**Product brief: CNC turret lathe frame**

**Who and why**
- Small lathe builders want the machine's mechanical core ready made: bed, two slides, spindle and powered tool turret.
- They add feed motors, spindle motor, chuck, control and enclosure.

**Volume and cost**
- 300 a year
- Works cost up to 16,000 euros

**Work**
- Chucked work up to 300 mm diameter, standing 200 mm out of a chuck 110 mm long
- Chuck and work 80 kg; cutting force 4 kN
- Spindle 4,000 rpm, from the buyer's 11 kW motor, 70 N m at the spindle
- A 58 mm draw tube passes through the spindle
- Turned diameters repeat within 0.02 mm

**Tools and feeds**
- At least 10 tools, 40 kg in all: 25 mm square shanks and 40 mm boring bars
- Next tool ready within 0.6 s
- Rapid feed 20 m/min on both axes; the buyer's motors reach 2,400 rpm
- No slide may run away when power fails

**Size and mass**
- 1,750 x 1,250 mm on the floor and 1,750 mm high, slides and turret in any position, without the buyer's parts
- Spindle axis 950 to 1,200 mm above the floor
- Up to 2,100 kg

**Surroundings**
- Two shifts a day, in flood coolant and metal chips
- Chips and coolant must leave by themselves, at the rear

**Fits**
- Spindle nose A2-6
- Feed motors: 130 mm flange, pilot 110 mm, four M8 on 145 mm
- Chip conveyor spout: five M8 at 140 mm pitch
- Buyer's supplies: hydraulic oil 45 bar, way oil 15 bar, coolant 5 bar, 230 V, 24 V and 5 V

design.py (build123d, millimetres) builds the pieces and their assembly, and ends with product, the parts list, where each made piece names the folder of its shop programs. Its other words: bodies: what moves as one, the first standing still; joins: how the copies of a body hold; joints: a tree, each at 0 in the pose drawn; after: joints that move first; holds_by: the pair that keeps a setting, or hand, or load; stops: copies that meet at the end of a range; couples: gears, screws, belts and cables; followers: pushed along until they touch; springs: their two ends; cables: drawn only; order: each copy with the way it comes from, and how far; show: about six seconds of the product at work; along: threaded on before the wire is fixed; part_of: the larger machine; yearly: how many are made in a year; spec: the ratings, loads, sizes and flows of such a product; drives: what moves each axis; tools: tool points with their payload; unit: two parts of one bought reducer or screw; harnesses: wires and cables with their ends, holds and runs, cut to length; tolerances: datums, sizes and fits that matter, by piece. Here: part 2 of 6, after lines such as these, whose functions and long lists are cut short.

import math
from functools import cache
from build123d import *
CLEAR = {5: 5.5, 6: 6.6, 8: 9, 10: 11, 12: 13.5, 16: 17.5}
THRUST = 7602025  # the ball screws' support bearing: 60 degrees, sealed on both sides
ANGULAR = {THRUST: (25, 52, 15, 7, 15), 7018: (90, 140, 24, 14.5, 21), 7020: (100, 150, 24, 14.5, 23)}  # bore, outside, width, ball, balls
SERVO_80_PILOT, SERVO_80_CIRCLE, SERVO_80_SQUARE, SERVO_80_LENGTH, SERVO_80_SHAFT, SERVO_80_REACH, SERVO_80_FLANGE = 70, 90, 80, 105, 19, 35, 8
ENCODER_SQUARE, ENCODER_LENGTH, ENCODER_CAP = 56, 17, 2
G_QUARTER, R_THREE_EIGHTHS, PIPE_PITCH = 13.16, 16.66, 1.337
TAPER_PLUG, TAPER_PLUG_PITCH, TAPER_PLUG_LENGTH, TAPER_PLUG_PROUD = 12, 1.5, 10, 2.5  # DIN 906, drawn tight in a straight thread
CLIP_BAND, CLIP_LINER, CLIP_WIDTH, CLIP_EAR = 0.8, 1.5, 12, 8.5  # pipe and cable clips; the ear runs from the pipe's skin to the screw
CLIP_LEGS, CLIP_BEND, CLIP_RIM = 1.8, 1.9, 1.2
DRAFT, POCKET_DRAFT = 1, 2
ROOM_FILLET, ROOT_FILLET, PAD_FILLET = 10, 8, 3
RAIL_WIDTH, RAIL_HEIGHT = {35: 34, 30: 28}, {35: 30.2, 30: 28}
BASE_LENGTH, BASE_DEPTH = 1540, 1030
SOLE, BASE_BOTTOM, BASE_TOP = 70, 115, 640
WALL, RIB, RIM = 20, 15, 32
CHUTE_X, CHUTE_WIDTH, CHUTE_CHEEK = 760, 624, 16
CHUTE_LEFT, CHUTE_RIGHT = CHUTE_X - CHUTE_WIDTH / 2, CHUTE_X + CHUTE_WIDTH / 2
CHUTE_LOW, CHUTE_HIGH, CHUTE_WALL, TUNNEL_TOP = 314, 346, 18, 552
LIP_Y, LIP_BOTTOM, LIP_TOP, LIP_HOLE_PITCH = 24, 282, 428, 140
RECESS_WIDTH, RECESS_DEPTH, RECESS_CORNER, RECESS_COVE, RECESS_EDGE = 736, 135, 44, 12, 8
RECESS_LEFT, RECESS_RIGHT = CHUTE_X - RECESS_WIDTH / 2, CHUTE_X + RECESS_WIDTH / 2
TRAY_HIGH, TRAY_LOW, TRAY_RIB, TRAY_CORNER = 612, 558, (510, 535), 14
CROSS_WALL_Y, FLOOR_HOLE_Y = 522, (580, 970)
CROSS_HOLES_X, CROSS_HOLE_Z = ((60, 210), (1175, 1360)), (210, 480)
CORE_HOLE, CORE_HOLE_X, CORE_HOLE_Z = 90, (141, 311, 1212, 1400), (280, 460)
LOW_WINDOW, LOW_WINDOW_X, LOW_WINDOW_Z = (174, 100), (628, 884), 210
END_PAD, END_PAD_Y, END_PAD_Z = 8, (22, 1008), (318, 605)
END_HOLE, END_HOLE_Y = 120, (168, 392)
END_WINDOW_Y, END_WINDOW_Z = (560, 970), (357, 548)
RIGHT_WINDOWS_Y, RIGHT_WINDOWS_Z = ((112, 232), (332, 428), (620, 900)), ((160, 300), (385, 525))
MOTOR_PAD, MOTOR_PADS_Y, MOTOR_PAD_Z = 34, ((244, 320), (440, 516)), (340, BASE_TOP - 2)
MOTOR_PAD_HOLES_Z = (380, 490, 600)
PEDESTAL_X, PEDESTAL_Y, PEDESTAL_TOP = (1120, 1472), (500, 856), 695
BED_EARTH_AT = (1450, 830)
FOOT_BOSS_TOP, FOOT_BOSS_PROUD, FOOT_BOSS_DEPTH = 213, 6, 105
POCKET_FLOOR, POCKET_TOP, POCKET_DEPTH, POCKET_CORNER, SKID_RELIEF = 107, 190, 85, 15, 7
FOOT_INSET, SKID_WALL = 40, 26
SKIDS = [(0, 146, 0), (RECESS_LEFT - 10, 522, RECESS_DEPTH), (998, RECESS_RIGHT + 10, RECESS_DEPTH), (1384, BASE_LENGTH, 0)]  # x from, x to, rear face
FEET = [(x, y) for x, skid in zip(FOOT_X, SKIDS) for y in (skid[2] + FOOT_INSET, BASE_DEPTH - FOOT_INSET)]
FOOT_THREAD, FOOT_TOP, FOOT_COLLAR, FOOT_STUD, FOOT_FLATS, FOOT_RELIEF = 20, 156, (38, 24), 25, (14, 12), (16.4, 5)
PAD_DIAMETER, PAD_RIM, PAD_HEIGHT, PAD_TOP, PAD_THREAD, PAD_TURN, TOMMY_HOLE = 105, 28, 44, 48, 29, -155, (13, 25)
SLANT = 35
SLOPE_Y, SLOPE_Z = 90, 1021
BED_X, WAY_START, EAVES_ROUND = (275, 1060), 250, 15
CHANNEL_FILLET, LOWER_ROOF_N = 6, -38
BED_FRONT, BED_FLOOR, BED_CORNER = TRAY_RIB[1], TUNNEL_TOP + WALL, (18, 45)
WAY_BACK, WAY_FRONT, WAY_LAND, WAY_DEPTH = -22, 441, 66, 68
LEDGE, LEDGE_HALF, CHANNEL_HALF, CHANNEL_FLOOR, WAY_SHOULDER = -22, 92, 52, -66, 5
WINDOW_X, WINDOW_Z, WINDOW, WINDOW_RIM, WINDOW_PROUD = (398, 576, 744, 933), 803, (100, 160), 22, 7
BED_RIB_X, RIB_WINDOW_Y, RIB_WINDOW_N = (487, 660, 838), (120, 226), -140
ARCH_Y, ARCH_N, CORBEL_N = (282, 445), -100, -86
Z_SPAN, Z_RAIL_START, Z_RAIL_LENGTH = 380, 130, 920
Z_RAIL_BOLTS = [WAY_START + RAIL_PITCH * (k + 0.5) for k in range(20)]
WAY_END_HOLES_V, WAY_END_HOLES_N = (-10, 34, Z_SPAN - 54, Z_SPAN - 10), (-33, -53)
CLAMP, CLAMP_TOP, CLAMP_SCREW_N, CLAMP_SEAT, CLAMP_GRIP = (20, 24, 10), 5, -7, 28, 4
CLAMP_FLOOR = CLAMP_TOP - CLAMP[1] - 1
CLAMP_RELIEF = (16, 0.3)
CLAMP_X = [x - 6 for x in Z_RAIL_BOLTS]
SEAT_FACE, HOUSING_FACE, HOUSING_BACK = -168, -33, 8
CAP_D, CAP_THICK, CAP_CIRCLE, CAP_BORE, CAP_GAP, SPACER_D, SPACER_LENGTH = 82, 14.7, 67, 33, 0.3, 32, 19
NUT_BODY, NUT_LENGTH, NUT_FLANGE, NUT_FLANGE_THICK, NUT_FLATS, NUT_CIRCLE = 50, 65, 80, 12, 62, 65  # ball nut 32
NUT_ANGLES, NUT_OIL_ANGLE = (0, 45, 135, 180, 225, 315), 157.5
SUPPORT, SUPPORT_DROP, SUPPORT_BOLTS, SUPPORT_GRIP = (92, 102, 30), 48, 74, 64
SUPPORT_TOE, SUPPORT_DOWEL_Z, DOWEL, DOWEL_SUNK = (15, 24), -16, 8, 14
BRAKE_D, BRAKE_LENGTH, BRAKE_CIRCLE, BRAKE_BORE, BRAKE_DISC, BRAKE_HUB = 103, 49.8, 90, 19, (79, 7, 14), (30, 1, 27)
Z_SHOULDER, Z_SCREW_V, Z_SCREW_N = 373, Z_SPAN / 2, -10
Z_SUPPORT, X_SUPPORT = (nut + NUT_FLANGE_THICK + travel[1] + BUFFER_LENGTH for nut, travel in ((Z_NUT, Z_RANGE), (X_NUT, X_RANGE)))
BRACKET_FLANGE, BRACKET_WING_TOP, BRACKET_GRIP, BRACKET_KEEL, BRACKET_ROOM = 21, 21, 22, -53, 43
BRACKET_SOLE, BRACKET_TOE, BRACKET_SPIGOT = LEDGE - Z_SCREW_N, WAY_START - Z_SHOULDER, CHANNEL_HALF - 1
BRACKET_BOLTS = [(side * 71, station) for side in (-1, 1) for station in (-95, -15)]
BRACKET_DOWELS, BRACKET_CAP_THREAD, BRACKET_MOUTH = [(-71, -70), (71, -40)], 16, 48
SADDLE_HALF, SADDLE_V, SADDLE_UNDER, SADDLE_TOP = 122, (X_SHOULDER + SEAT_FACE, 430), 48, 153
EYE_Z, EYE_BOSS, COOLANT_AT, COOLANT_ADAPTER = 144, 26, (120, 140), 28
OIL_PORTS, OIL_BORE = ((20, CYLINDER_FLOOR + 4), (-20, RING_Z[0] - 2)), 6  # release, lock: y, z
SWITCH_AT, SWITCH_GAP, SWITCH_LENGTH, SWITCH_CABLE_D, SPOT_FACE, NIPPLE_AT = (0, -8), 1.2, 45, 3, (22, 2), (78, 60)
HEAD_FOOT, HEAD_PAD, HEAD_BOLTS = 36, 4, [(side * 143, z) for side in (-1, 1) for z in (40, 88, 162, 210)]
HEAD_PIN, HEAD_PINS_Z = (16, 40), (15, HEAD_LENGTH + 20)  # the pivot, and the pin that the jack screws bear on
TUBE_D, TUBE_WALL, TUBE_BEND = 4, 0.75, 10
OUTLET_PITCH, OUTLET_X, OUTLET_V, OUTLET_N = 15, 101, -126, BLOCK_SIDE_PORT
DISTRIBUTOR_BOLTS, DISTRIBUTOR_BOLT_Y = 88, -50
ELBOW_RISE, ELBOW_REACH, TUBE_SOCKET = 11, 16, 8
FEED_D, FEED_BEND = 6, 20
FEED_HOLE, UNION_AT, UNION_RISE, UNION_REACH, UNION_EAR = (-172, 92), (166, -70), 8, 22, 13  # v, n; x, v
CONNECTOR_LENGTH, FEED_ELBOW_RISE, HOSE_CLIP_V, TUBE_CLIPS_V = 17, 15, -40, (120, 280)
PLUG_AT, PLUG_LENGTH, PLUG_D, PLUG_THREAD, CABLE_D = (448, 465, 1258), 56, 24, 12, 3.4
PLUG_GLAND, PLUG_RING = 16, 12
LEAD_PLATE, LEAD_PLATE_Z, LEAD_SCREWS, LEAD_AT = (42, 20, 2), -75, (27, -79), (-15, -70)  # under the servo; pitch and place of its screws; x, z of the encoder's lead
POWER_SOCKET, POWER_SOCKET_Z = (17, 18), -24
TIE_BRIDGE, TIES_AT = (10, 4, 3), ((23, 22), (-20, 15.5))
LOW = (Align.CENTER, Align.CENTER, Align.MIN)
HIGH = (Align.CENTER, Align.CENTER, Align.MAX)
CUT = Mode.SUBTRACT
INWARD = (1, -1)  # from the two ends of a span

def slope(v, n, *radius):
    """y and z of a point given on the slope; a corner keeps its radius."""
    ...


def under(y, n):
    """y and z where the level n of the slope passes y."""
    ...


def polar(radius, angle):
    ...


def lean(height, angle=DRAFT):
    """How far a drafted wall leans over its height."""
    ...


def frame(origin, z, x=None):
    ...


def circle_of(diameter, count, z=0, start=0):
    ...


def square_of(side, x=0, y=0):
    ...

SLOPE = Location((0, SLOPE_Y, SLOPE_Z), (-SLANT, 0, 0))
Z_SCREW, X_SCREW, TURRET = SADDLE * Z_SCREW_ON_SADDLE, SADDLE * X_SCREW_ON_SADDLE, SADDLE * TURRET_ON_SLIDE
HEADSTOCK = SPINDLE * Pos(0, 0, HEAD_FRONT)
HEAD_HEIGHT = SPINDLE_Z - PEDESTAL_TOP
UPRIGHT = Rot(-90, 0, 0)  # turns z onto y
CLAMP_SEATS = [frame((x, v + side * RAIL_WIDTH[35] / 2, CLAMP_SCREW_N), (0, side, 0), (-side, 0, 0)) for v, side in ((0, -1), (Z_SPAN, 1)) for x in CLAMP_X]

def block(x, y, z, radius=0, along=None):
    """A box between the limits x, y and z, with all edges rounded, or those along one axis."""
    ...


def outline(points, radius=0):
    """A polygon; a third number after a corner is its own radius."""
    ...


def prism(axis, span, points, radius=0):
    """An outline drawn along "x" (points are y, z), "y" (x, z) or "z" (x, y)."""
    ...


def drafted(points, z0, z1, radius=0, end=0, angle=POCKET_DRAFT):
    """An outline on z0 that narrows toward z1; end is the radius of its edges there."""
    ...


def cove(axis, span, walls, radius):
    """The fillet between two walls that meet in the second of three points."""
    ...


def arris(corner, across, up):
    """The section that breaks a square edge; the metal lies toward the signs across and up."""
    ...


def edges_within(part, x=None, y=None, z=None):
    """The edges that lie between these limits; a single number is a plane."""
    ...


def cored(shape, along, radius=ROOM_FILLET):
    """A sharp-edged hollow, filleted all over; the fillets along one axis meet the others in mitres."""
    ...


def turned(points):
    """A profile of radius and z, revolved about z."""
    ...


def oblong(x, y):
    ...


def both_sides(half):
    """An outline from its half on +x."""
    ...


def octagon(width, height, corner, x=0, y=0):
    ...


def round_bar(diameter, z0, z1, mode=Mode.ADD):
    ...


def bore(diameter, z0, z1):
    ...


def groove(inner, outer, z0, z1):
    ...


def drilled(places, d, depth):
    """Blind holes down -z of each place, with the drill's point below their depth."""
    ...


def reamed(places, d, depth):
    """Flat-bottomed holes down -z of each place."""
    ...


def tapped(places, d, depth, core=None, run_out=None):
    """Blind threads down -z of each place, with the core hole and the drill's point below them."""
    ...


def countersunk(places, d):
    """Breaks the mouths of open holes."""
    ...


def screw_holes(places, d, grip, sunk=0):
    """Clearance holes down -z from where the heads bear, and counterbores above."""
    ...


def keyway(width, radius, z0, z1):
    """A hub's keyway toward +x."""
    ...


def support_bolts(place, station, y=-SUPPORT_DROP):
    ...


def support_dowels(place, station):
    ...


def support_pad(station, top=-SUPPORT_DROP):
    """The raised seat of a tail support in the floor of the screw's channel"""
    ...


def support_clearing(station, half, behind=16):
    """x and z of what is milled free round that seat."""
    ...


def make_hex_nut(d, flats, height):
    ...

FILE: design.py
def make_brake():
    """Spring-applied holding brake in a closed housing; a lip in its flange seals on the hub"""
    with BuildPart() as brake:
        round_bar(BRAKE_D, 0, BRAKE_LENGTH)
        chamfer(brake.edges().group_by(Axis.Z)[-1], 1)
        bore(BRAKE_DISC[0] + 2, *BRAKE_DISC[1:])
        bore(BRAKE_HUB[0] + 0.1, 0, BRAKE_DISC[1])
        bore(BRAKE_HUB[0] + 1, BRAKE_DISC[1], BRAKE_HUB[2] + 4)
        with Locations(*circle_of(BRAKE_CIRCLE, 3, 0, 90)):
            bore(5.3, 0, BRAKE_LENGTH)
    return brake.part


def make_brake_rotor():
    with BuildPart() as rotor:
        round_bar(*BRAKE_DISC)
        round_bar(*BRAKE_HUB)
        bore(BRAKE_BORE, *BRAKE_HUB[1:])
        keyway(6, BRAKE_BORE / 2 + 2.8, *BRAKE_HUB[1:])
    return rotor.part


LEAD_SEATS = [frame((side * LEAD_SCREWS[0] / 2, SERVO_80_SQUARE / 2 + LEAD_PLATE[2], LEAD_SCREWS[1]), (0, 1, 0)) for side in (-1, 1)]
POWER_INLET = frame((0, SERVO_80_SQUARE / 2, POWER_SOCKET_Z), (0, 1, 0), (1, 0, 0))


def make_turret_motor():
    """Servo 80; the encoder's lead and the M17 socket for the buyer's screened power cable face +y."""
    back, (socket_d, socket_top) = ENCODER_LENGTH - SERVO_80_LENGTH, POWER_SOCKET
    with BuildPart() as motor:
        add(prism("z", (back, 0), octagon(SERVO_80_SQUARE, SERVO_80_SQUARE, 3)))
        with Locations(*square_of(SERVO_80_SQUARE)):  # room for the screws
            add(block((-15, 15), (-15, 15), (back, -SERVO_80_FLANGE), 6, Axis.Z), mode=CUT)
        add(block(*2 * [(-ENCODER_SQUARE / 2, ENCODER_SQUARE / 2)], (ENCODER_CAP - SERVO_80_LENGTH, back)))
        screw_holes(circle_of(SERVO_80_CIRCLE, 4, 0, 45), 6, SERVO_80_FLANGE)
        round_bar(SERVO_80_PILOT, 0, 3)
        with Locations(frame((0, SERVO_80_SQUARE / 2, LEAD_PLATE_Z), (0, 1, 0), (1, 0, 0))):
            Box(*LEAD_PLATE, align=LOW)
        reamed(LEAD_SEATS, 4, 8)
        with Locations(POWER_INLET):
            Box(socket_d + 8, socket_d + 8, 3, align=LOW)
            round_bar(socket_d, 0, socket_top)
            bore(socket_d - 3, socket_top - 10, socket_top)
            with PolarLocations(3.5, 4):
                round_bar(1.5, 0, socket_top - 3)
        bore(SERVO_80_SHAFT + 0.2, -80, 3)
    return motor.part


def make_plate_screw():
    """M4 pan head."""
    with BuildPart() as screw:
        add(turned([(0, -7), (2, -7), (2, 0), (4, 0), (4, 3, 1.5), (0, 3)]))
        with Locations(Pos(0, 0, 3), Pos(0, 0, 3) * Rot(0, 0, 90)):
            Box(4.4, 1, 4, mode=CUT)
    return screw.part


def make_encoder_cap():
    """With two bridges for cable ties."""
    length, width, height = TIE_BRIDGE
    with BuildPart() as cap:
        add(block(*2 * [(-ENCODER_SQUARE / 2, ENCODER_SQUARE / 2)], (-SERVO_80_LENGTH, ENCODER_CAP - SERVO_80_LENGTH)))
        with Locations(*[Pos(*at, -SERVO_80_LENGTH) * Rot(0, 0, 90 + SLANT) for at in TIES_AT]):
            Box(length, width, height, align=HIGH)
            Box(length / 2, width, height / 2, align=HIGH, mode=CUT)
    return cap.part


def make_turret_motor_shaft():
    with BuildPart() as shaft:
        round_bar(SERVO_80_SHAFT, -75, SERVO_80_REACH)
        chamfer(shaft.edges().group_by(Axis.Z)[-1], 0.5)
        add(block((0, SERVO_80_SHAFT / 2 + 2.5), (-3, 3), (7, SERVO_80_REACH - 3), 0.4, Axis.Z))  # key
    return shaft.part


def make_eye_bolt():
    """DIN 580, M16."""
    with BuildPart() as bolt:
        add(turned([(0, -27), (6.8, -27), (8, -25.8), (8, 0), (17.5, 0), (17.5, 5.4), (4, 12), (0, 12)]))
        with Locations(Location((0, 0, 30.5), (90, 0, 0))):
            Torus(24.5, 7)
    return bolt.part


def make_coolant_adapter():
    """R3/8 extension."""
    with BuildPart() as adapter:
        add(make_hex_nut(10, 24, COOLANT_ADAPTER))
        round_bar(R_THREE_EIGHTHS, -11.5, 0)
        bore(10, -11.5, 0)
        bore(R_THREE_EIGHTHS, COOLANT_ADAPTER - 14, COOLANT_ADAPTER)
    return adapter.part


def make_coolant_elbow():
    """R3/8 elbow for a 13 mm hose."""
    barbs = [p for k in range(4) for p in ((7.15, 13 + 4 * k), (6.4, 17 + 4 * k))]
    with BuildPart() as elbow:
        add(prism("z", (0, 20), octagon(18, 18, 1.8)))
        round_bar(R_THREE_EIGHTHS, -11.5, 0)
        tail = Location((0, 0, 11), (0, 90, 0))
        add(tail * turned([(0, 9), (6.5, 9), (6.5, 13), *barbs, (0, 29)]))
        bore(10, -11.5, 16.5)
        with Locations(tail):
            bore(9.5, 0, 29)
    return elbow.part


JET, JET_BALL = Location((0, 0, 7), (0, 85, 0)), 8


def make_nozzle():
    """Ball jet, M8, sunk in the disc behind the plane of the cutting edge; the ball swivels to aim at the edge"""
    with BuildPart() as nozzle:
        with BuildSketch():
            RegularPolygon(5, 6, major_radius=False)
        extrude(amount=5)
        round_bar(8, -7, 0)
        with Locations(JET):
            Sphere(JET_BALL / 2)
            bore(3.2, -1, JET_BALL)
        bore(4, -7, JET.position.Z + 2)
    return nozzle.part


def make_breather():
    """M10 x 1, with a sintered filter"""
    with BuildPart() as breather:
        with BuildSketch():
            RegularPolygon(6.5, 6, major_radius=False)
        extrude(amount=5)
        add(turned([(0, -7), (5, -7), (5, 8, 2), (0, 8)]))
        bore(6, -7, 5)
    return breather.part


def make_taper_plug():
    """DIN 906, M12 x 1.5, taper 1 : 16"""
    with BuildPart() as plug:
        Cone(*[(TAPER_PLUG + end * TAPER_PLUG_LENGTH / 16) / 2 for end in (-0.5, 0.5)], TAPER_PLUG_LENGTH, align=HIGH)
        chamfer(plug.edges().filter_by(GeomType.CIRCLE), 0.9)
        with BuildSketch():
            RegularPolygon(3, 6, major_radius=False)
        extrude(amount=-TAPER_PLUG_LENGTH / 2, mode=CUT)
    return plug.part


def make_grease_nipple():
    """DIN 71412 A, M6"""
    with BuildPart() as nipple:
        add(turned([(1.25, 3), (1.25, -5.5), (2.4, -5.5), (3, -4.9), (3, 3), (2.45, 4.4), (2.45, 5.8), (3.25, 6.8), (3.25, 7.9), (1.6, 10.5), (0, 10.5), (0, 3)]))
        with BuildSketch():
            RegularPolygon(3.5, 6, major_radius=False, rotation=30)
            Circle(2, mode=CUT)
        extrude(amount=3)
    return nipple.part


def make_lock_switch():
    """Inductive, M8 x 1; its face lies on z = 0. It sees the shaft's end while the teeth are seated, and drops out at 0.3 mm of lift"""
    with BuildPart() as switch:
        round_bar(8, 0, SWITCH_LENGTH - 8)
        round_bar(6.5, 0, SWITCH_LENGTH)
    return switch.part


def make_oil_elbow(tube=TUBE_D, stud=6, rise=ELBOW_RISE):
    """Swivel elbow with a compression nut; the tube leaves along +x."""
    with BuildPart() as elbow:
        add(prism("z", (0, rise + tube + 1), octagon(tube + 6, tube + 6, 1)))
        round_bar(stud, -6, 0)
        mouth = Plane(origin=(ELBOW_REACH, 0, rise), z_dir=(1, 0, 0))
        with BuildSketch(mouth):
            RegularPolygon(tube / 2 + 2, 6, major_radius=False)
        extrude(amount=-6)
        with Locations(mouth):
            round_bar(tube + 3, -ELBOW_REACH, -6)
            bore(tube, -TUBE_SOCKET, 0)
            bore(tube - 2 * TUBE_WALL, -ELBOW_REACH, 0)
        bore(stud / 2, -6, rise + tube / 2)
    return elbow.part


def make_lock_fitting(length, pilot_end=0):
    """Screws into a G1/4 port of the turret. The buyer's hose enters its end, and the pilot tube its side, along +x.
    In the check valve, which is drawn open, the pilot's passage ends short of the main one"""
    mouth = Plane(origin=(ELBOW_REACH, 0, ELBOW_RISE), z_dir=(1, 0, 0))
    with BuildPart() as fitting:
        round_bar(G_QUARTER, -11, 0)
        round_bar(SPOT_FACE[0] - 1, 0, 4)
        add(prism("z", (3, length), octagon(22, 22, 6)))
        with BuildSketch(mouth):
            RegularPolygon(TUBE_D / 2 + 2, 6, major_radius=False)
        extrude(amount=-6)
        bore(OIL_BORE, -11, length)
        bore(G_QUARTER, length - 12, length)
        with Locations(mouth):
            bore(TUBE_D, -TUBE_SOCKET, 0)
            bore(TUBE_D - 2 * TUBE_WALL, pilot_end - ELBOW_REACH, 0)
    return fitting.part


def make_tube_nut():
    with BuildPart() as nut:
        with BuildSketch():
            RegularPolygon(5, 6, major_radius=False)
        extrude(amount=7)
        round_bar(9, 7, 14)
        bore(FEED_D, 0, TUBE_SOCKET)
        bore(4, 0, 14)
    return nut.part


def make_feed_union():
    """Three-way junction with compression nuts: from the pump, to X and to Z; the tubes leave along y"""
    mouths = [Plane(origin=(x, side * UNION_REACH, UNION_RISE), z_dir=(0, side, 0)) for x, side in ((0, -1), (0, 1), (2 * UNION_EAR, -1))]
    with BuildPart() as union:
        add(block((-UNION_RISE, 2 * UNION_EAR + UNION_RISE), (-12, 12), (0, 2 * UNION_RISE), 2, Axis.Z))
        with BuildSketch(*mouths):
            RegularPolygon(5, 6, major_radius=False)
        extrude(amount=12 - UNION_REACH)
        with Locations(*mouths):
            bore(FEED_D, -TUBE_SOCKET, 0)
            bore(4, -UNION_REACH - 7, 0)
        with Locations(frame((0, 7, UNION_RISE), (1, 0, 0))):
            bore(5, -3, 2 * UNION_EAR + 3)
        screw_holes([Pos(UNION_EAR, 0, 2 * UNION_RISE)], 5, 2 * UNION_RISE)
    return union.part


def make_hose_connector():
    """Straight M10 x 1 connector with its compression nut"""
    with BuildPart() as connector:
        round_bar(10, -7, CONNECTOR_LENGTH)
        with BuildSketch(Plane.XY, Plane.XY.offset(CONNECTOR_LENGTH - 6)):
            RegularPolygon(6, 6, major_radius=False)
        extrude(amount=6)
        bore(4, -7, CONNECTOR_LENGTH)
    return connector.part


def make_tube_clip():
    """Single-ear clip; the tube lies on z = 0, along y"""
    r, t, end = TUBE_D / 2, CLIP_BAND, TUBE_D / 2 + CLIP_EAR + 5
    with BuildPart() as clip:
        add(prism("y", (-5, 5), [(end, 0), (r, 0, 2 * t), (r, TUBE_D, 0.9 * r), (-r, TUBE_D, 0.9 * r), (-r, 1), (-r - t, 1), (-r - t, TUBE_D + t, 0.9 * r + t), (r + t, TUBE_D + t, 0.9 * r + t), (r + t, t, t), (end, t)]))
        screw_holes([Pos(r + CLIP_EAR, 0, t)], 5, t)
    return clip.part


def clip_rise(d):
    """Height of a P-clip's axis above its seat."""
    return d / 2 + CLIP_LINER + CLIP_BAND


def make_clip_band(d):
    """P-clip; the cable or hose runs along y, and the screw stands at +x"""
    t, rise, end = CLIP_BAND, clip_rise(d), d / 2 + CLIP_EAR + CLIP_WIDTH / 2
    r, upper = rise - t / 2, CLIP_LEGS - t / 2
    fall = math.degrees(math.asin((rise - upper - CLIP_BEND) / (r + CLIP_BEND)))
    knee = polar(r + CLIP_BEND, fall)[0]
    with BuildPart() as band:
        with BuildLine(Plane.XZ) as path:
            Line((end, t / 2), (0, t / 2))
            CenterArc((0, rise), r, -90, -270 - fall)
            CenterArc((knee, upper + CLIP_BEND), CLIP_BEND, 180 - fall, 90 + fall)
            Line((knee, upper), (end, upper))
        with BuildSketch(Plane(origin=(end, 0, t / 2), x_dir=(0, 1, 0), z_dir=(-1, 0, 0))):
            Rectangle(CLIP_WIDTH, t)
        sweep(path=path.line)
        with Locations((d / 2 + CLIP_EAR, 0)):
            bore(5.3, 0, CLIP_LEGS)
        fillet(band.edges().filter_by(Axis.Z).group_by(Axis.X)[-1], 0.4 * CLIP_WIDTH)
    return band.part


def make_clip_liner(d):
    """A rubber channel that grips the band's edges."""
    half = CLIP_WIDTH / 2
    with BuildPart() as liner:
        with BuildSketch(Plane.YZ) as channel:
            add(outline(both_sides([(half + 0.05, CLIP_BAND + 0.05), (half + 0.05, -0.05), (half - 2, -0.05), (half - 2, -0.8), (half + CLIP_RIM, -0.8), (half + CLIP_RIM, CLIP_BAND + CLIP_LINER)])))
        extrude(channel.sketch, 4, (1, 0, 0))
        revolve(channel.sketch, Axis((0, 0, clip_rise(d)), (0, 1, 0)), 275)
        split(bisect_by=Plane.XY)
    return liner.part


DISTRIBUTOR_HEIGHT = SADDLE_UNDER - OUTLET_N
METERING_CAPS = [frame((OUTLET_PITCH * k, -60, DISTRIBUTOR_HEIGHT), (0, -1, 0), (0, 0, 1)) for k in range(-2, 3)]
DISTRIBUTOR_INLET = frame((-52, -35, DISTRIBUTOR_HEIGHT - 4), (-1, 0, 0))


def make_distributor():
    """Five-way piston distributor. Its back lies on z = 0, and the outlets end on y = 0."""
    height = DISTRIBUTOR_HEIGHT
    outlets = [Plane(origin=(OUTLET_PITCH * k, 0, height), z_dir=(0, 1, 0)) for k in range(-2, 3)]
    with BuildPart() as body:
        add(block((-38, 38), (-57, -28), (0, height), 4, Axis.Z))
        with BuildSketch():  # ears
            with Locations((0, DISTRIBUTOR_BOLT_Y)):
                SlotCenterToCenter(DISTRIBUTOR_BOLTS, 13)
        extrude(amount=height)
        with Locations(DISTRIBUTOR_INLET):  # main line
            round_bar(16, -104, 0)
        with Locations(*outlets):
            round_bar(14, -60, -22)
            round_bar(8, -22, 0)
        with BuildSketch(*[p.offset(-20) for p in outlets]):
            RegularPolygon(6, 6, major_radius=False)
        extrude(amount=9)
        with Locations(*outlets):
            bore(TUBE_D, -TUBE_SOCKET, 0)
            bore(TUBE_D - 2 * TUBE_WALL, -35, 0)
            bore(6, -42, -26)  # the metering chamber crosses the main line
        with Locations(DISTRIBUTOR_INLET):
            bore(10, -8, 0)
            bore(9, -94, 0)
        with Locations(*METERING_CAPS):
            bore(8, -7, 0)
        with Locations(*[(side * DISTRIBUTOR_BOLTS / 2, DISTRIBUTOR_BOLT_Y) for side in (-1, 1)]):
            bore(CLEAR[6], 0, height)
    return body.part


def make_metering_cap():
    with BuildPart() as cap:
        with BuildSketch():
            RegularPolygon(6, 6, major_radius=False)
        extrude(amount=6)
        round_bar(11, 6, 16)
        round_bar(8, -6, 0)
        chamfer(cap.edges().group_by(Axis.Z)[-1], 1.5)
        bore(4, 12, 16)
    return cap.part


def make_plug_shell():
    """Circular cable plug; the cable enters at z = 0 and the plug hangs below."""
    with BuildPart() as shell:
        round_bar(PLUG_THREAD, 2 - PLUG_LENGTH, -6)
        round_bar(14, PLUG_RING - PLUG_LENGTH, -PLUG_GLAND)
        for z in (-26, -35):
            round_bar(16, z, z + 3)
    return shell.part


def make_plug_gland():
    """Its insert closes on each of the two leads in a hole of its own."""
    with BuildPart() as gland:
        add(turned([(0, 0), (9.5, 0, 3), (10, 3 - PLUG_GLAND), (11.5, 3 - PLUG_GLAND), (11.5, -PLUG_GLAND), (0, -PLUG_GLAND)]))
        bore(PLUG_THREAD, -PLUG_GLAND, -4)
        for side, d in ((1, CABLE_D), (-1, SWITCH_CABLE_D)):
            reamed([Pos(0, side * (d + 0.8) / 2)], d, 4)
    return gland.part


def make_plug_ring():
    with BuildPart() as ring:
        round_bar(PLUG_D, -PLUG_LENGTH, PLUG_RING - PLUG_LENGTH)
        fillet(ring.edges().sort_by(Axis.Z)[-1], 4)
        bore(PLUG_THREAD, -PLUG_LENGTH, 0)
        bore(PLUG_D - 6, -PLUG_LENGTH, 5 - PLUG_LENGTH)
    return ring.part


# ======== Bed


def tray_floor(x):
    return TRAY_HIGH + (TRAY_LOW - TRAY_HIGH) * (x - RIM) / (CHUTE_LEFT - RIM)


def chute_floor(y):
    return CHUTE_LOW + (CHUTE_HIGH - CHUTE_LOW) * (y - LIP_Y) / (BASE_DEPTH - RIM - LIP_Y)


@cache
def trays():
    """The hollows inside the rim: two at the left that fall toward the chute, and one round the pedestal."""
    front = BASE_DEPTH - RIM
    with BuildPart() as hollows:
        for span, end in (((RIM, TRAY_RIB[0]), BED_X[0]), ((TRAY_RIB[1], front), CHUTE_LEFT + 30)):
            with BuildPart() as left:
                add(drafted(oblong((RIM, end), span), BASE_TOP, TRAY_LOW - 10))
                add(prism("y", (0, BASE_DEPTH), [(0, 0), (0, tray_floor(0)), (CHUTE_X, tray_floor(CHUTE_X)), (CHUTE_X, 0)]), mode=CUT)
                fillet(left.faces().sort_by(Axis.Z)[0].edges(), ROOT_FILLET)
                add(drafted(oblong((RIM, end), span), BASE_TOP, TRAY_LOW - 10, TRAY_CORNER), mode=Mode.INTERSECT)
        plan = [(BED_X[1], RIM), (BASE_LENGTH - RIM, RIM), (BASE_LENGTH - RIM, front), (CHUTE_RIGHT - 50, front), (CHUTE_RIGHT - 50, BED_FRONT + 10), (BED_X[1], BED_FRONT + 10)]
        with BuildPart() as right:
            add(drafted(plan, BASE_TOP, TRAY_HIGH))
            add(pedestal(TRAY_HIGH), mode=CUT)
            fillet(right.edges().group_by(Axis.Z)[0], ROOM_FILLET)
            add(drafted(plan, BASE_TOP, TRAY_HIGH, TRAY_CORNER), mode=Mode.INTERSECT)
    return hollows.part


def pedestal(foot=BASE_TOP, top=PEDESTAL_TOP):
    (x0, x1), (y0, y1), more = PEDESTAL_X, PEDESTAL_Y, lean(BASE_TOP - foot)
    return drafted(oblong((x0 - more, x1 + more), (y0 - more, y1 + more)), foot, top, 10 + more, angle=DRAFT)


def base_with_tray():
    """The base's outer form: rimmed tray, headstock pedestal, rear recess and the pads on its ends."""
    with BuildPart() as base:
        add(block((0, BASE_LENGTH), (0, BASE_DEPTH), (BASE_BOTTOM, BASE_TOP), 5, Axis.Z))
        chamfer(base.edges().group_by(Axis.Z)[-1], 2)
        add(trays(), mode=CUT)
        add(pedestal())
        add(prism("y", (0, RECESS_DEPTH), octagon(RECESS_WIDTH, 2 * TUNNEL_TOP, RECESS_CORNER, CHUTE_X), 16), mode=CUT)
        for y, radius in ((0, RECESS_EDGE), (RECESS_DEPTH, RECESS_COVE)):
            fillet(edges_within(base, (RECESS_LEFT, RECESS_RIGHT), y) - edges_within(base, z=BASE_BOTTOM), radius)
        add(block((-END_PAD, 0), END_PAD_Y, END_PAD_Z))
        fillet(edges_within(base, (-END_PAD, 0), END_PAD_Y, END_PAD_Z).filter_by(Axis.X, reverse=True), PAD_FILLET)
        for y in MOTOR_PADS_Y:
            add(block((BASE_LENGTH, BASE_LENGTH + MOTOR_PAD), y, MOTOR_PAD_Z))
            fillet(edges_within(base, BASE_LENGTH, y).sort_by(Axis.Z)[:-1], ROOT_FILLET)
        # chute lip with its cheeks
        cheeks = (CHUTE_LEFT - CHUTE_CHEEK, CHUTE_RIGHT + CHUTE_CHEEK)
        add(prism("x", cheeks, [(LIP_Y, LIP_BOTTOM), (RECESS_DEPTH, LIP_BOTTOM), (RECESS_DEPTH, LIP_TOP), (LIP_Y, LIP_TOP, 36)]))
        fillet(edges_within(base, cheeks, RECESS_DEPTH), ROOT_FILLET)
    return base.part


# v and n from a way's outer edge over land and ledge to the screw's channel
UPPER_WAY = [(WAY_BACK, WAY_SHOULDER), (WAY_LAND, WAY_SHOULDER), (Z_SCREW_V - LEDGE_HALF, LEDGE), (Z_SCREW_V - CHANNEL_HALF, LEDGE)]
LOWER_WAY = [(Z_SPAN - v, n) for v, n in UPPER_WAY]


def drip_lip():
    """Juts from the end wall, under the mouth of the screw's channel."""
    half = CHANNEL_HALF - CHANNEL_FILLET
    with BuildPart() as lip:
        add(prism("x", (WAY_START - 15, BED_X[0]), both_sides([(half - 10, CHANNEL_FLOOR - 26), (half, CHANNEL_FLOOR - 14), (half, CHANNEL_FLOOR)])))
        add(block((BED_X[0], BED_X[0] + WALL / 2), (-CHANNEL_HALF, CHANNEL_HALF), (ARCH_N, CHANNEL_FLOOR)))
        fillet(edges_within(lip, BED_X[0], (-half, half)), 5)
    return lip.part


def slant_bed():
    """The raised bed, solid: two ways with the screw's channel between them."""
    v, upper, lower = Z_SCREW_V, UPPER_WAY, [*LOWER_WAY[::-1], (Z_SPAN - WAY_BACK, CLAMP_FLOOR, ROOT_FILLET), (WAY_FRONT, CLAMP_FLOOR)]
    channel = [(v + side * CHANNEL_HALF, CHANNEL_FLOOR, CHANNEL_FILLET) for side in (-1, 1)]
    eaves = (*under(RIM, (RIM - slope(WAY_BACK, 0)[0]) / math.sin(math.radians(SLANT))), EAVES_ROUND)
    with BuildPart() as bed:
        add(prism("x", BED_X, [(RIM, TRAY_LOW), eaves, *[slope(*p) for p in upper + channel + lower[:-1]], (*under(BED_FRONT, CLAMP_FLOOR), 15), (BED_FRONT, TRAY_LOW)]))
        add(block(BED_X, (RIM, BASE_DEPTH), (TRAY_LOW, SLOPE_Z + WALL), 5, Axis.Z), mode=Mode.INTERSECT)
        corner = frame((BED_X[0], BED_FRONT - BED_CORNER[1], BASE_TOP), (0, 0, 1), (*BED_CORNER, 0))
        add(corner * block((-WALL, sum(BED_CORNER) + WALL), (0, 2 * WALL), (0, SLOPE_Z - BASE_TOP), ROOT_FILLET, Axis.X), mode=CUT)
        # both ways run on past the end wall, on corbels
        add(prism("x", (WAY_START, BED_X[0] + 5), [under(RIM, CORBEL_N), eaves, *[slope(*p) for p in upper], slope(v - CHANNEL_HALF, CORBEL_N)]))
        add(prism("x", (WAY_START, BED_X[0]), [slope(*p) for p in [(v + CHANNEL_HALF, CORBEL_N), *lower, (WAY_FRONT, CORBEL_N)]]))
        add(SLOPE * cove("z", (CORBEL_N, CLAMP_FLOOR), [(WAY_START, WAY_FRONT), (BED_X[0], WAY_FRONT), (BED_X[0], WAY_FRONT + WALL)], ROOT_FILLET))
        add(SLOPE * prism("y", (-60, WAY_FRONT + WALL), [(WAY_START, -WAY_DEPTH), (BED_X[0], CORBEL_N), (BED_X[0], CORBEL_N - 4), (WAY_START, CORBEL_N - 4)]), mode=CUT)
        add([SLOPE * cove("y", span, [(WAY_START, -WAY_DEPTH), (BED_X[0], CORBEL_N), (BED_X[0], CORBEL_N - WALL)], ROOT_FILLET) for span in ((0, v - CHANNEL_HALF), (v + CHANNEL_HALF, WAY_FRONT))])
        add(SLOPE * Pos(0, v) * drip_lip())
        with BuildSketch(Plane.XZ.offset(-RIM)):
            for x in WINDOW_X:
                add(outline(octagon(WINDOW[0] + 2 * WINDOW_RIM, WINDOW[1] + 2 * WINDOW_RIM, 30, x, WINDOW_Z)))
        extrude(amount=WINDOW_PROUD)
        fillet(bed.edges(Select.LAST).filter_by(Axis.Y, reverse=True), PAD_FILLET)
        # cove along the rim
        add(prism("x", (BED_X[0] + 5, BED_X[1] - 5), [(RIM - 12, BASE_TOP), (RIM, BASE_TOP, 10), (RIM, BASE_TOP + 12), (RIM + 5, BASE_TOP - 5), (RIM - 12, BASE_TOP - 5)]))
    return bed.part


def chute():
    """The chip chute, and the tunnel by which it passes under the ways."""
    front, lintel = BASE_DEPTH - RIM, BED_FRONT + lean(BASE_TOP - TUNNEL_TOP, POCKET_DRAFT)
    with BuildPart() as hollow:
        add(prism("x", (CHUTE_LEFT, CHUTE_RIGHT), [(LIP_Y - 1, CHUTE_LOW), (front, CHUTE_HIGH, 60), (front, BASE_TOP), (BED_FRONT, BASE_TOP), (lintel, TUNNEL_TOP, 15), (LIP_Y - 1, TUNNEL_TOP)]))
        fillet(hollow.faces().sort_by(Axis.Z)[0].edges().sort_by(SortBy.LENGTH)[-2:], ROOM_FILLET)
        fillet(edges_within(hollow, y=(0, lintel), z=(TUNNEL_TOP, BASE_TOP)).filter_by(Axis.X, reverse=True), ROOT_FILLET)
    return hollow.part


def skids():
    """Four skids under the base, with a bevelled boss for a levelling screw at each front end, and at the rear of the outer two."""
    front = BASE_DEPTH + FOOT_BOSS_PROUD
    with BuildPart() as runners:
        for x0, x1, face in SKIDS:
            rear, inset = face or -FOOT_BOSS_PROUD, lean(BASE_BOTTOM - SOLE, POCKET_DRAFT)
            with BuildPart() as skid:
                add(block((x0, x1), (rear, front), (SOLE, FOOT_BOSS_TOP)))
                proud = edges_within(skid, y=-FOOT_BOSS_PROUD) + edges_within(skid, y=front)
                chamfer([edge for edge in proud if 1 < edge.center().X < BASE_LENGTH - 1 and edge.center().Z > BASE_BOTTOM], FOOT_BOSS_PROUD)
                add(prism("y", (rear, front), [(x0 + inset, SOLE), (x1 - inset, SOLE), (x1, BASE_BOTTOM), (x1, FOOT_BOSS_TOP), (x0, FOOT_BOSS_TOP), (x0, BASE_BOTTOM)]), mode=Mode.INTERSECT)
            for x, out in ((x0, -1), (x1, 1)):
                if 0 < x < BASE_LENGTH:
                    add(cove("y", (face, BASE_DEPTH), [(x - out * inset, SOLE), (x, BASE_BOTTOM), (x + out * WALL, BASE_BOTTOM)], ROOT_FILLET))
        for span in ((SKIDS[1][0], RECESS_LEFT), (RECESS_RIGHT, SKIDS[2][1])):
            add(cove("x", span, [(0, BASE_BOTTOM), (RECESS_DEPTH, BASE_BOTTOM), (RECESS_DEPTH, SOLE)], PAD_FILLET))
    return runners.part


@cache
def bed_outside():
    """The bed without its rooms."""
    front = BASE_DEPTH + FOOT_BOSS_PROUD
    with BuildPart() as pockets:
        for x0, x1, face in SKIDS:
            rear, inner = face or -FOOT_BOSS_PROUD, (x0 + SKID_WALL, x1 - SKID_WALL)
            add(drafted(oblong((inner[0] - 2, inner[1] + 2), (rear - 20, front + 20)), SOLE, SOLE + SKID_RELIEF, end=5))
            hollow = (oblong((inner[0] + 4, inner[1] - 4), (face + FOOT_BOSS_DEPTH, BASE_DEPTH - FOOT_BOSS_DEPTH)), SOLE - RIB, BASE_BOTTOM)
            with BuildPart() as trough:
                add(drafted(*hollow))
                fillet(trough.edges().group_by(Axis.Z)[1], TRAY_CORNER)
                add(drafted(*hollow, end=ROOM_FILLET), mode=Mode.INTERSECT)
            pocket = [(inner[0], POCKET_FLOOR), (inner[1], POCKET_FLOOR), (inner[1], POCKET_TOP - POCKET_CORNER), (inner[1] - POCKET_CORNER, POCKET_TOP), (inner[0] + POCKET_CORNER, POCKET_TOP), (inner[0], POCKET_TOP - POCKET_CORNER)]
            add([cored(prism("y", span, pocket), Axis.Y, 6) for span in ((rear - 6, face + POCKET_DEPTH), (BASE_DEPTH - POCKET_DEPTH, front + 6))])
    with BuildPart() as bed:
        add([base_with_tray(), slant_bed(), skids()])
        add([chute(), pockets.part], mode=CUT)
        add(drafted(oblong((BED_X[0] - 17, BED_X[0]), (TRAY_RIB[0] - 20, TRAY_RIB[1] + 20)), BASE_TOP, BASE_TOP - 8, 4, 3), mode=CUT)  # overflow between the trays
    return bed.part


def base_room(plan, roof):
    """A room of the base, up to its roof; its lower storey passes round the bosses of the feet"""
    sides = [(0, SKIDS[0][1]), (RECESS_LEFT - WALL, SKIDS[1][1]), (SKIDS[2][0], RECESS_RIGHT + WALL), (SKIDS[3][0], BASE_LENGTH)]
    bosses = [block(x, y, (0, BASE_TOP)) for x, (*_, face) in zip(sides, SKIDS) for y in ((face, face + FOOT_BOSS_DEPTH), (BASE_DEPTH - FOOT_BOSS_DEPTH, BASE_DEPTH))]
    with BuildPart() as room:
        for floor, solid in ((FOOT_BOSS_TOP, [roof]), (BASE_BOTTOM + RIB, [roof, *bosses])):
            with BuildPart(mode=Mode.PRIVATE) as storey:
                add(prism("z", (floor, BASE_TOP), plan))
                add(solid, mode=CUT)
            add(cored(storey.part, Axis.Z))
    return room.part


def base_rooms():
    """The rooms of the base: two at each end and four under the chute"""
    rear_end, step, front = CROSS_WALL_Y - RIB / 2, RECESS_DEPTH + WALL, (CROSS_WALL_Y + RIB / 2, BASE_DEPTH - WALL)
    left_roof = prism("y", (0, BASE_DEPTH), [(0, tray_floor(0) - WALL - 5), (CHUTE_LEFT, TRAY_LOW - RIB), (CHUTE_LEFT, BASE_TOP), (0, BASE_TOP)])
    right_roof = block((0, BASE_LENGTH), (0, BASE_DEPTH), (TRAY_HIGH - WALL, BASE_TOP))
    chute_roof = prism("x", (0, BASE_LENGTH), [*[(y, chute_floor(y) - CHUTE_WALL) for y in (0, BASE_DEPTH)], (BASE_DEPTH, BASE_TOP), (0, BASE_TOP)])
    with BuildPart() as cores:
        for outer, leg, inner, roof in ((WALL, RECESS_LEFT - WALL, CHUTE_LEFT - RIB, left_roof), (BASE_LENGTH - WALL, RECESS_RIGHT + WALL, CHUTE_RIGHT + RIB, right_roof)):
            add(base_room([(outer, WALL), (leg, WALL), (leg, step), (inner, step), (inner, rear_end), (outer, rear_end)], roof))
            add(base_room(oblong((outer, inner), front), roof))
        add(cored(block((PEDESTAL_X[0] + 25, PEDESTAL_X[1] - 25), (front[0] + 20, PEDESTAL_Y[1] - 36), (500, PEDESTAL_TOP - 40)), Axis.Z))
        add([base_room(oblong(x, y), chute_roof) for x in ((CHUTE_LEFT, CHUTE_X - RIB / 2), (CHUTE_X + RIB / 2, CHUTE_RIGHT)) for y in ((step, rear_end), front)])
    return cores.part


def base_openings(reach):
    """The holes by which the base's cores are carried; they end so far outside its walls."""
    with BuildPart() as holes:
        with Locations(*[frame((x, y, z), (0, out, 0)) for x in CORE_HOLE_X for z in CORE_HOLE_Z for y, out in ((0, -1), (BASE_DEPTH, 1))]):
            round_bar(CORE_HOLE, -WALL - 1, reach)
        for x in LOW_WINDOW_X:
            add(prism("y", (-reach, BASE_DEPTH + reach), octagon(*LOW_WINDOW, 22, x, LOW_WINDOW_Z), 14))
        # left end
        with Locations(*[frame((0, y, CORE_HOLE_Z[1]), (-1, 0, 0)) for y in END_HOLE_Y]):
            round_bar(END_HOLE, -WALL - 1, reach)
        add(block((-reach, WALL + 1), END_WINDOW_Y, END_WINDOW_Z, 12, Axis.X))
        # right end, beside the motor pads
        add([block((BASE_LENGTH - WALL - 1, BASE_LENGTH + reach), y, z, 20, Axis.X) for y in RIGHT_WINDOWS_Y for z in RIGHT_WINDOWS_Z])
        # cross wall and floor
        add([block(x, (CROSS_WALL_Y - RIB, CROSS_WALL_Y + RIB), CROSS_HOLE_Z, 40, Axis.Y) for x in CROSS_HOLES_X])
        add([block((left[1] + 20, right[0] - 20), FLOOR_HOLE_Y, (BASE_BOTTOM, BASE_BOTTOM + RIB + 10), 40, Axis.Z) for left, right in zip(SKIDS, SKIDS[1:])])
    return holes.part


def way_rooms(reach):
    """Four rooms under the ways, each behind its window; the openings end so far outside the walls."""
    v, rear = Z_SCREW_V, RIM + WALL + 3
    roof = [under(rear, -62), slope(20, -45), slope(v - CHANNEL_HALF - 45, -55), slope(v - CHANNEL_HALF - 15, -88), slope(v + CHANNEL_HALF + 15, -88), slope(v + CHANNEL_HALF + 55, LOWER_ROOF_N), under(TRAY_RIB[0], LOWER_ROOF_N)]
    ends = [BED_X[0] + WALL, *[x + side * RIB / 2 for x in BED_RIB_X for side in (-1, 1)], BED_X[1] - WALL]
    crown, spring = (under(y, ARCH_N) for y in ARCH_Y)
    with BuildPart() as rooms:
        for k, span in enumerate(zip(ends[::2], ends[1::2])):
            floor = BED_FLOOR if k else tray_floor(BED_X[0])
            add(cored(prism("x", span, [(rear, floor), *roof, (TRAY_RIB[0], floor)]), Axis.X))
        add([prism("y", (RIM - reach, rear + 12), octagon(*WINDOW, 17, x, WINDOW_Z), 10) for x in WINDOW_X])
        add(prism("x", (BED_X[0] - reach, BED_X[1] + reach), [(RIB_WINDOW_Y[0], BASE_TOP), *[under(y, RIB_WINDOW_N) for y in RIB_WINDOW_Y], (RIB_WINDOW_Y[1], BASE_TOP)], 18))
        with BuildPart() as drain:  # the rear tray drains through an arch into the tunnel
            end, jamb = ends[1] - ROOM_FILLET, TRAY_RIB[0] - 15
            add(prism("x", (BED_X[0] - 15, end), [(ARCH_Y[0], CHUTE_HIGH), (*crown, 22), spring, (jamb, spring[1], 10), (jamb, CHUTE_HIGH)]))
            add(prism("y", (0, BASE_DEPTH), [(RIM, TRAY_HIGH), (CHUTE_X, tray_floor(CHUTE_X)), (CHUTE_X, 0), (RIM, 0)]), mode=CUT)
            fillet(drain.faces().sort_by(Axis.Z)[0].edges().filter_by(Axis.Y, reverse=True), ROOM_FILLET)
            add(block((CHUTE_LEFT, end), (ARCH_Y[0], jamb), (TUNNEL_TOP - WALL, TRAY_HIGH)))
            add(block((0, end), (ARCH_Y[0], jamb), (0, SLOPE_Z), ROOT_FILLET, Axis.Z), mode=Mode.INTERSECT)
    return rooms.part

def way_cuts(top, seat=0):
    """v and n of what is milled from the ways, up to the level top. Rail bed 35: seat, shoulder and the seat of the clamps."""
    edge = RAIL_WIDTH[35] / 2
    return [[(v + side * w, n) for w, n in ((-edge, top), (-edge, seat), (edge, seat), (edge, floor), (edge + 25, floor), (edge + 25, top))] for v, side, floor in ((0, -1, -CLAMP_SEAT), (Z_SPAN, 1, CLAMP_FLOOR))]


HEAD_PINS = [Pos(0, -HEAD_HEIGHT, z) * UPRIGHT for z in HEAD_PINS_Z]
HEAD_PIN_SEATS = ([HEADSTOCK * pin for pin in HEAD_PINS], HEAD_PIN[0] - 0.02, HEAD_PIN[1] / 2 + 1)
BRACKET_PINS = [Pos(x, BRACKET_SOLE, z) * UPRIGHT for x, z in BRACKET_DOWELS]
BED_DOWELS = [Z_SCREW * pin for pin in BRACKET_PINS] + support_dowels(Z_SCREW, Z_SUPPORT)
Z_CLEARING = support_clearing(Z_SUPPORT, CHANNEL_HALF + 2)
BED_EARTH = Pos(*BED_EARTH_AT, PEDESTAL_TOP)
WAY_END_THREADS = ([SLOPE * frame((WAY_START, v, n), (-1, 0, 0)) for v in WAY_END_HOLES_V for n in WAY_END_HOLES_N], 6, 10)  # for the rails' end brackets
WAY_THREADS = [  # places, size, depth
    ([SLOPE * Pos(x, v) for v in (0, Z_SPAN) for x in Z_RAIL_BOLTS], 8, 20),
    *[([SLOPE * seat for seat in row], 6, 9.5) for row in (CLAMP_SEATS[:len(CLAMP_X)], CLAMP_SEATS[len(CLAMP_X):])],
    WAY_END_THREADS,
    (support_bolts(Z_SCREW, Z_SUPPORT), 8, 19),
    ([Z_SCREW * Pos(x, BRACKET_SOLE, z) * UPRIGHT for x, z in BRACKET_BOLTS], 10, 21),
]
OPEN_BASE_THREADS = [
    ([frame((BASE_LENGTH + MOTOR_PAD, sum(y) / 2, z), (1, 0, 0)) for y in MOTOR_PADS_Y for z in MOTOR_PAD_HOLES_Z], 12, 24),  # for the spindle motor's plate
    ([frame((CHUTE_X + LIP_HOLE_PITCH * k, LIP_Y, (LIP_BOTTOM + CHUTE_LOW) / 2), (0, -1, 0)) for k in range(-2, 3)], 8, 16),  # for the conveyor's spout
]
BASE_THREADS = [([HEADSTOCK * Pos(x, -HEAD_HEIGHT, z) * UPRIGHT for x, z in HEAD_BOLTS], 16, 28), *OPEN_BASE_THREADS, ([BED_EARTH], 6, 13)]
# Broken edges: axis, span, section
BASE_EDGES = [
    *[(axis, span, arris((edge + side * lean(PEDESTAL_TOP - BASE_TOP), PEDESTAL_TOP), side, -1)) for axis, span, sides in (("x", PEDESTAL_X, PEDESTAL_Y), ("y", PEDESTAL_Y, PEDESTAL_X)) for edge, side in zip(sides, INWARD)],
    *[("z", (MOTOR_PAD_Z[0] - 1, BASE_TOP), arris((BASE_LENGTH + MOTOR_PAD, y), -1, side)) for pad in MOTOR_PADS_Y for y, side in zip(pad, INWARD)],
    *[("y", (MOTOR_PADS_Y[0][0] - 1, MOTOR_PADS_Y[1][1] + 1), arris((BASE_LENGTH + MOTOR_PAD, z), -1, side)) for z, side in zip(MOTOR_PAD_Z, INWARD)],
]
WAY_EDGES = [
    *[("x", (WAY_START - 1, BED_X[1] + 1), arris((Z_SCREW_V + side * half, n), side * out, -1)) for side in (-1, 1) for half, n, out in ((CHANNEL_HALF, LEDGE, 1), ((Z_SPAN - RAIL_WIDTH[35]) / 2, WAY_SHOULDER, -1))],
    *[("x", (WAY_START - 1, BED_X[1] + 1), arris(corner, side, -1)) for corner, side in (((WAY_BACK, -CLAMP_SEAT), 1), ((-RAIL_WIDTH[35] / 2, 0), 1), ((Z_SPAN + RAIL_WIDTH[35] / 2, 0), -1))],
    *[("y", (Z_SCREW_V - half, Z_SCREW_V + half), arris((x, n), side, -1)) for x, side in zip((WAY_START, BED_X[1]), INWARD) for half, n in ((Z_SPAN / 2, WAY_SHOULDER), (LEDGE_HALF, LEDGE))],
    *[("y", (v - RAIL_WIDTH[35] / 2, v + RAIL_WIDTH[35] / 2), arris((x, 0), side, -1)) for x, side in zip((WAY_START, BED_X[1]), INWARD) for v in (0, Z_SPAN)],
]


def make_bed():
    with BuildPart() as bed:
        add(bed_outside())
        add([base_rooms(), base_openings(WALL), way_rooms(WALL)], mode=CUT)
        add([SLOPE * prism("x", (WAY_START, BED_X[1]), section) for section in way_cuts(WAY_SHOULDER)], mode=CUT)
        add([prism(*edge) for edge in BASE_EDGES] + [SLOPE * prism(*edge) for edge in WAY_EDGES], mode=CUT)
        add(Z_SCREW * support_pad(Z_SUPPORT))
        add(Z_SCREW * prism("y", (-SUPPORT_DROP, 0), Z_CLEARING, 10), mode=CUT)
        for threads in WAY_THREADS + BASE_THREADS:
            tapped(*threads)
        reamed(BED_DOWELS, DOWEL, DOWEL_SUNK + 2)
        drilled(*HEAD_PIN_SEATS)
        with Locations(*FEET):
            bore(FOOT_THREAD, SOLE, POCKET_FLOOR)
        for places, d, _ in (*OPEN_BASE_THREADS, WAY_END_THREADS):
            countersunk(places, d)
    return bed.part


PAD_PROFILE = [(0, 0), (PAD_DIAMETER / 2, 0, 2), (PAD_DIAMETER / 2, PAD_RIM, 3), (PAD_TOP / 2, PAD_HEIGHT), (0, PAD_HEIGHT)]
TOMMY = frame((PAD_DIAMETER / 2, 0, PAD_RIM / 2), (1, 0, 0))
FOOT_SCREW_TOP = FOOT_TOP - PAD_HEIGHT


def make_foot_pad():
    with BuildPart() as pad:
        add(turned(PAD_PROFILE))
        tapped([Pos(0, 0, PAD_HEIGHT)], FOOT_THREAD, PAD_THREAD)
        drilled([TOMMY], *TOMMY_HOLE)  # for a tommy bar
    return pad.part


def foot_screw_profile():
    r, collar, high, top = FOOT_THREAD / 2, FOOT_COLLAR[0] / 2, FOOT_COLLAR[1], FOOT_SCREW_TOP
    return [(0, -FOOT_STUD), (r - 2, -FOOT_STUD), (r, 2 - FOOT_STUD), (r, 0), (collar - 0.5, 0), (collar, 0.5), (collar, high - 1), (collar - 1, high), (r, high), (r, top - 2), (r - 2, top), (0, top)]


def make_foot_screw():
    """The collar's underside lies on z = 0."""
    (root, width), (flats, height) = FOOT_RELIEF, FOOT_FLATS
    with BuildPart() as screw:
        add(turned(foot_screw_profile()))
        for z in (-width, FOOT_COLLAR[1]):  # thread reliefs
            groove(root, FOOT_THREAD, z, z + width)
        with PolarLocations(flats, 2):  # spanner flats
            add(block((-flats / 2, flats / 2), (-FOOT_THREAD, FOOT_THREAD), (FOOT_SCREW_TOP - height, FOOT_SCREW_TOP)), mode=CUT)
    return screw.part


def make_rail_clamp():
    """Its back lies on z = 0, the screw on the axis. It bridges from its heel on the bed to its toe on the rail."""
    top = CLAMP_TOP - CLAMP_SCREW_N
    with BuildPart() as clamp:
        add(block((-CLAMP[0] / 2, CLAMP[0] / 2), (top - CLAMP[1], top), (0, CLAMP[2])))
        Box(CLAMP[0], *CLAMP_RELIEF, align=LOW, mode=CUT)
        screw_holes([Pos(0, 0, CLAMP_GRIP)], 6, CLAMP_GRIP, CLAMP[2])
    return clamp.part


# ======== Feed drives; z along the screw, y square to the slope

BRACKET_HEADS = [Pos(x, BRACKET_SOLE + BRACKET_GRIP, z) * UPRIGHT for x, z in BRACKET_BOLTS]
CAP_SPIGOT = CAP_GAP - HOUSING_FACE - 2 * ANGULAR[THRUST][2]
CAP_HEADS = circle_of(CAP_CIRCLE, 4, CAP_SPIGOT + 8, 45)
SUPPORT_HEADS = support_bolts(Pos(), 0, SUPPORT_GRIP - SUPPORT_DROP)
NUT_HEADS = [Pos(*polar(NUT_CIRCLE / 2, a), NUT_FLANGE_THICK) for a in NUT_ANGLES]
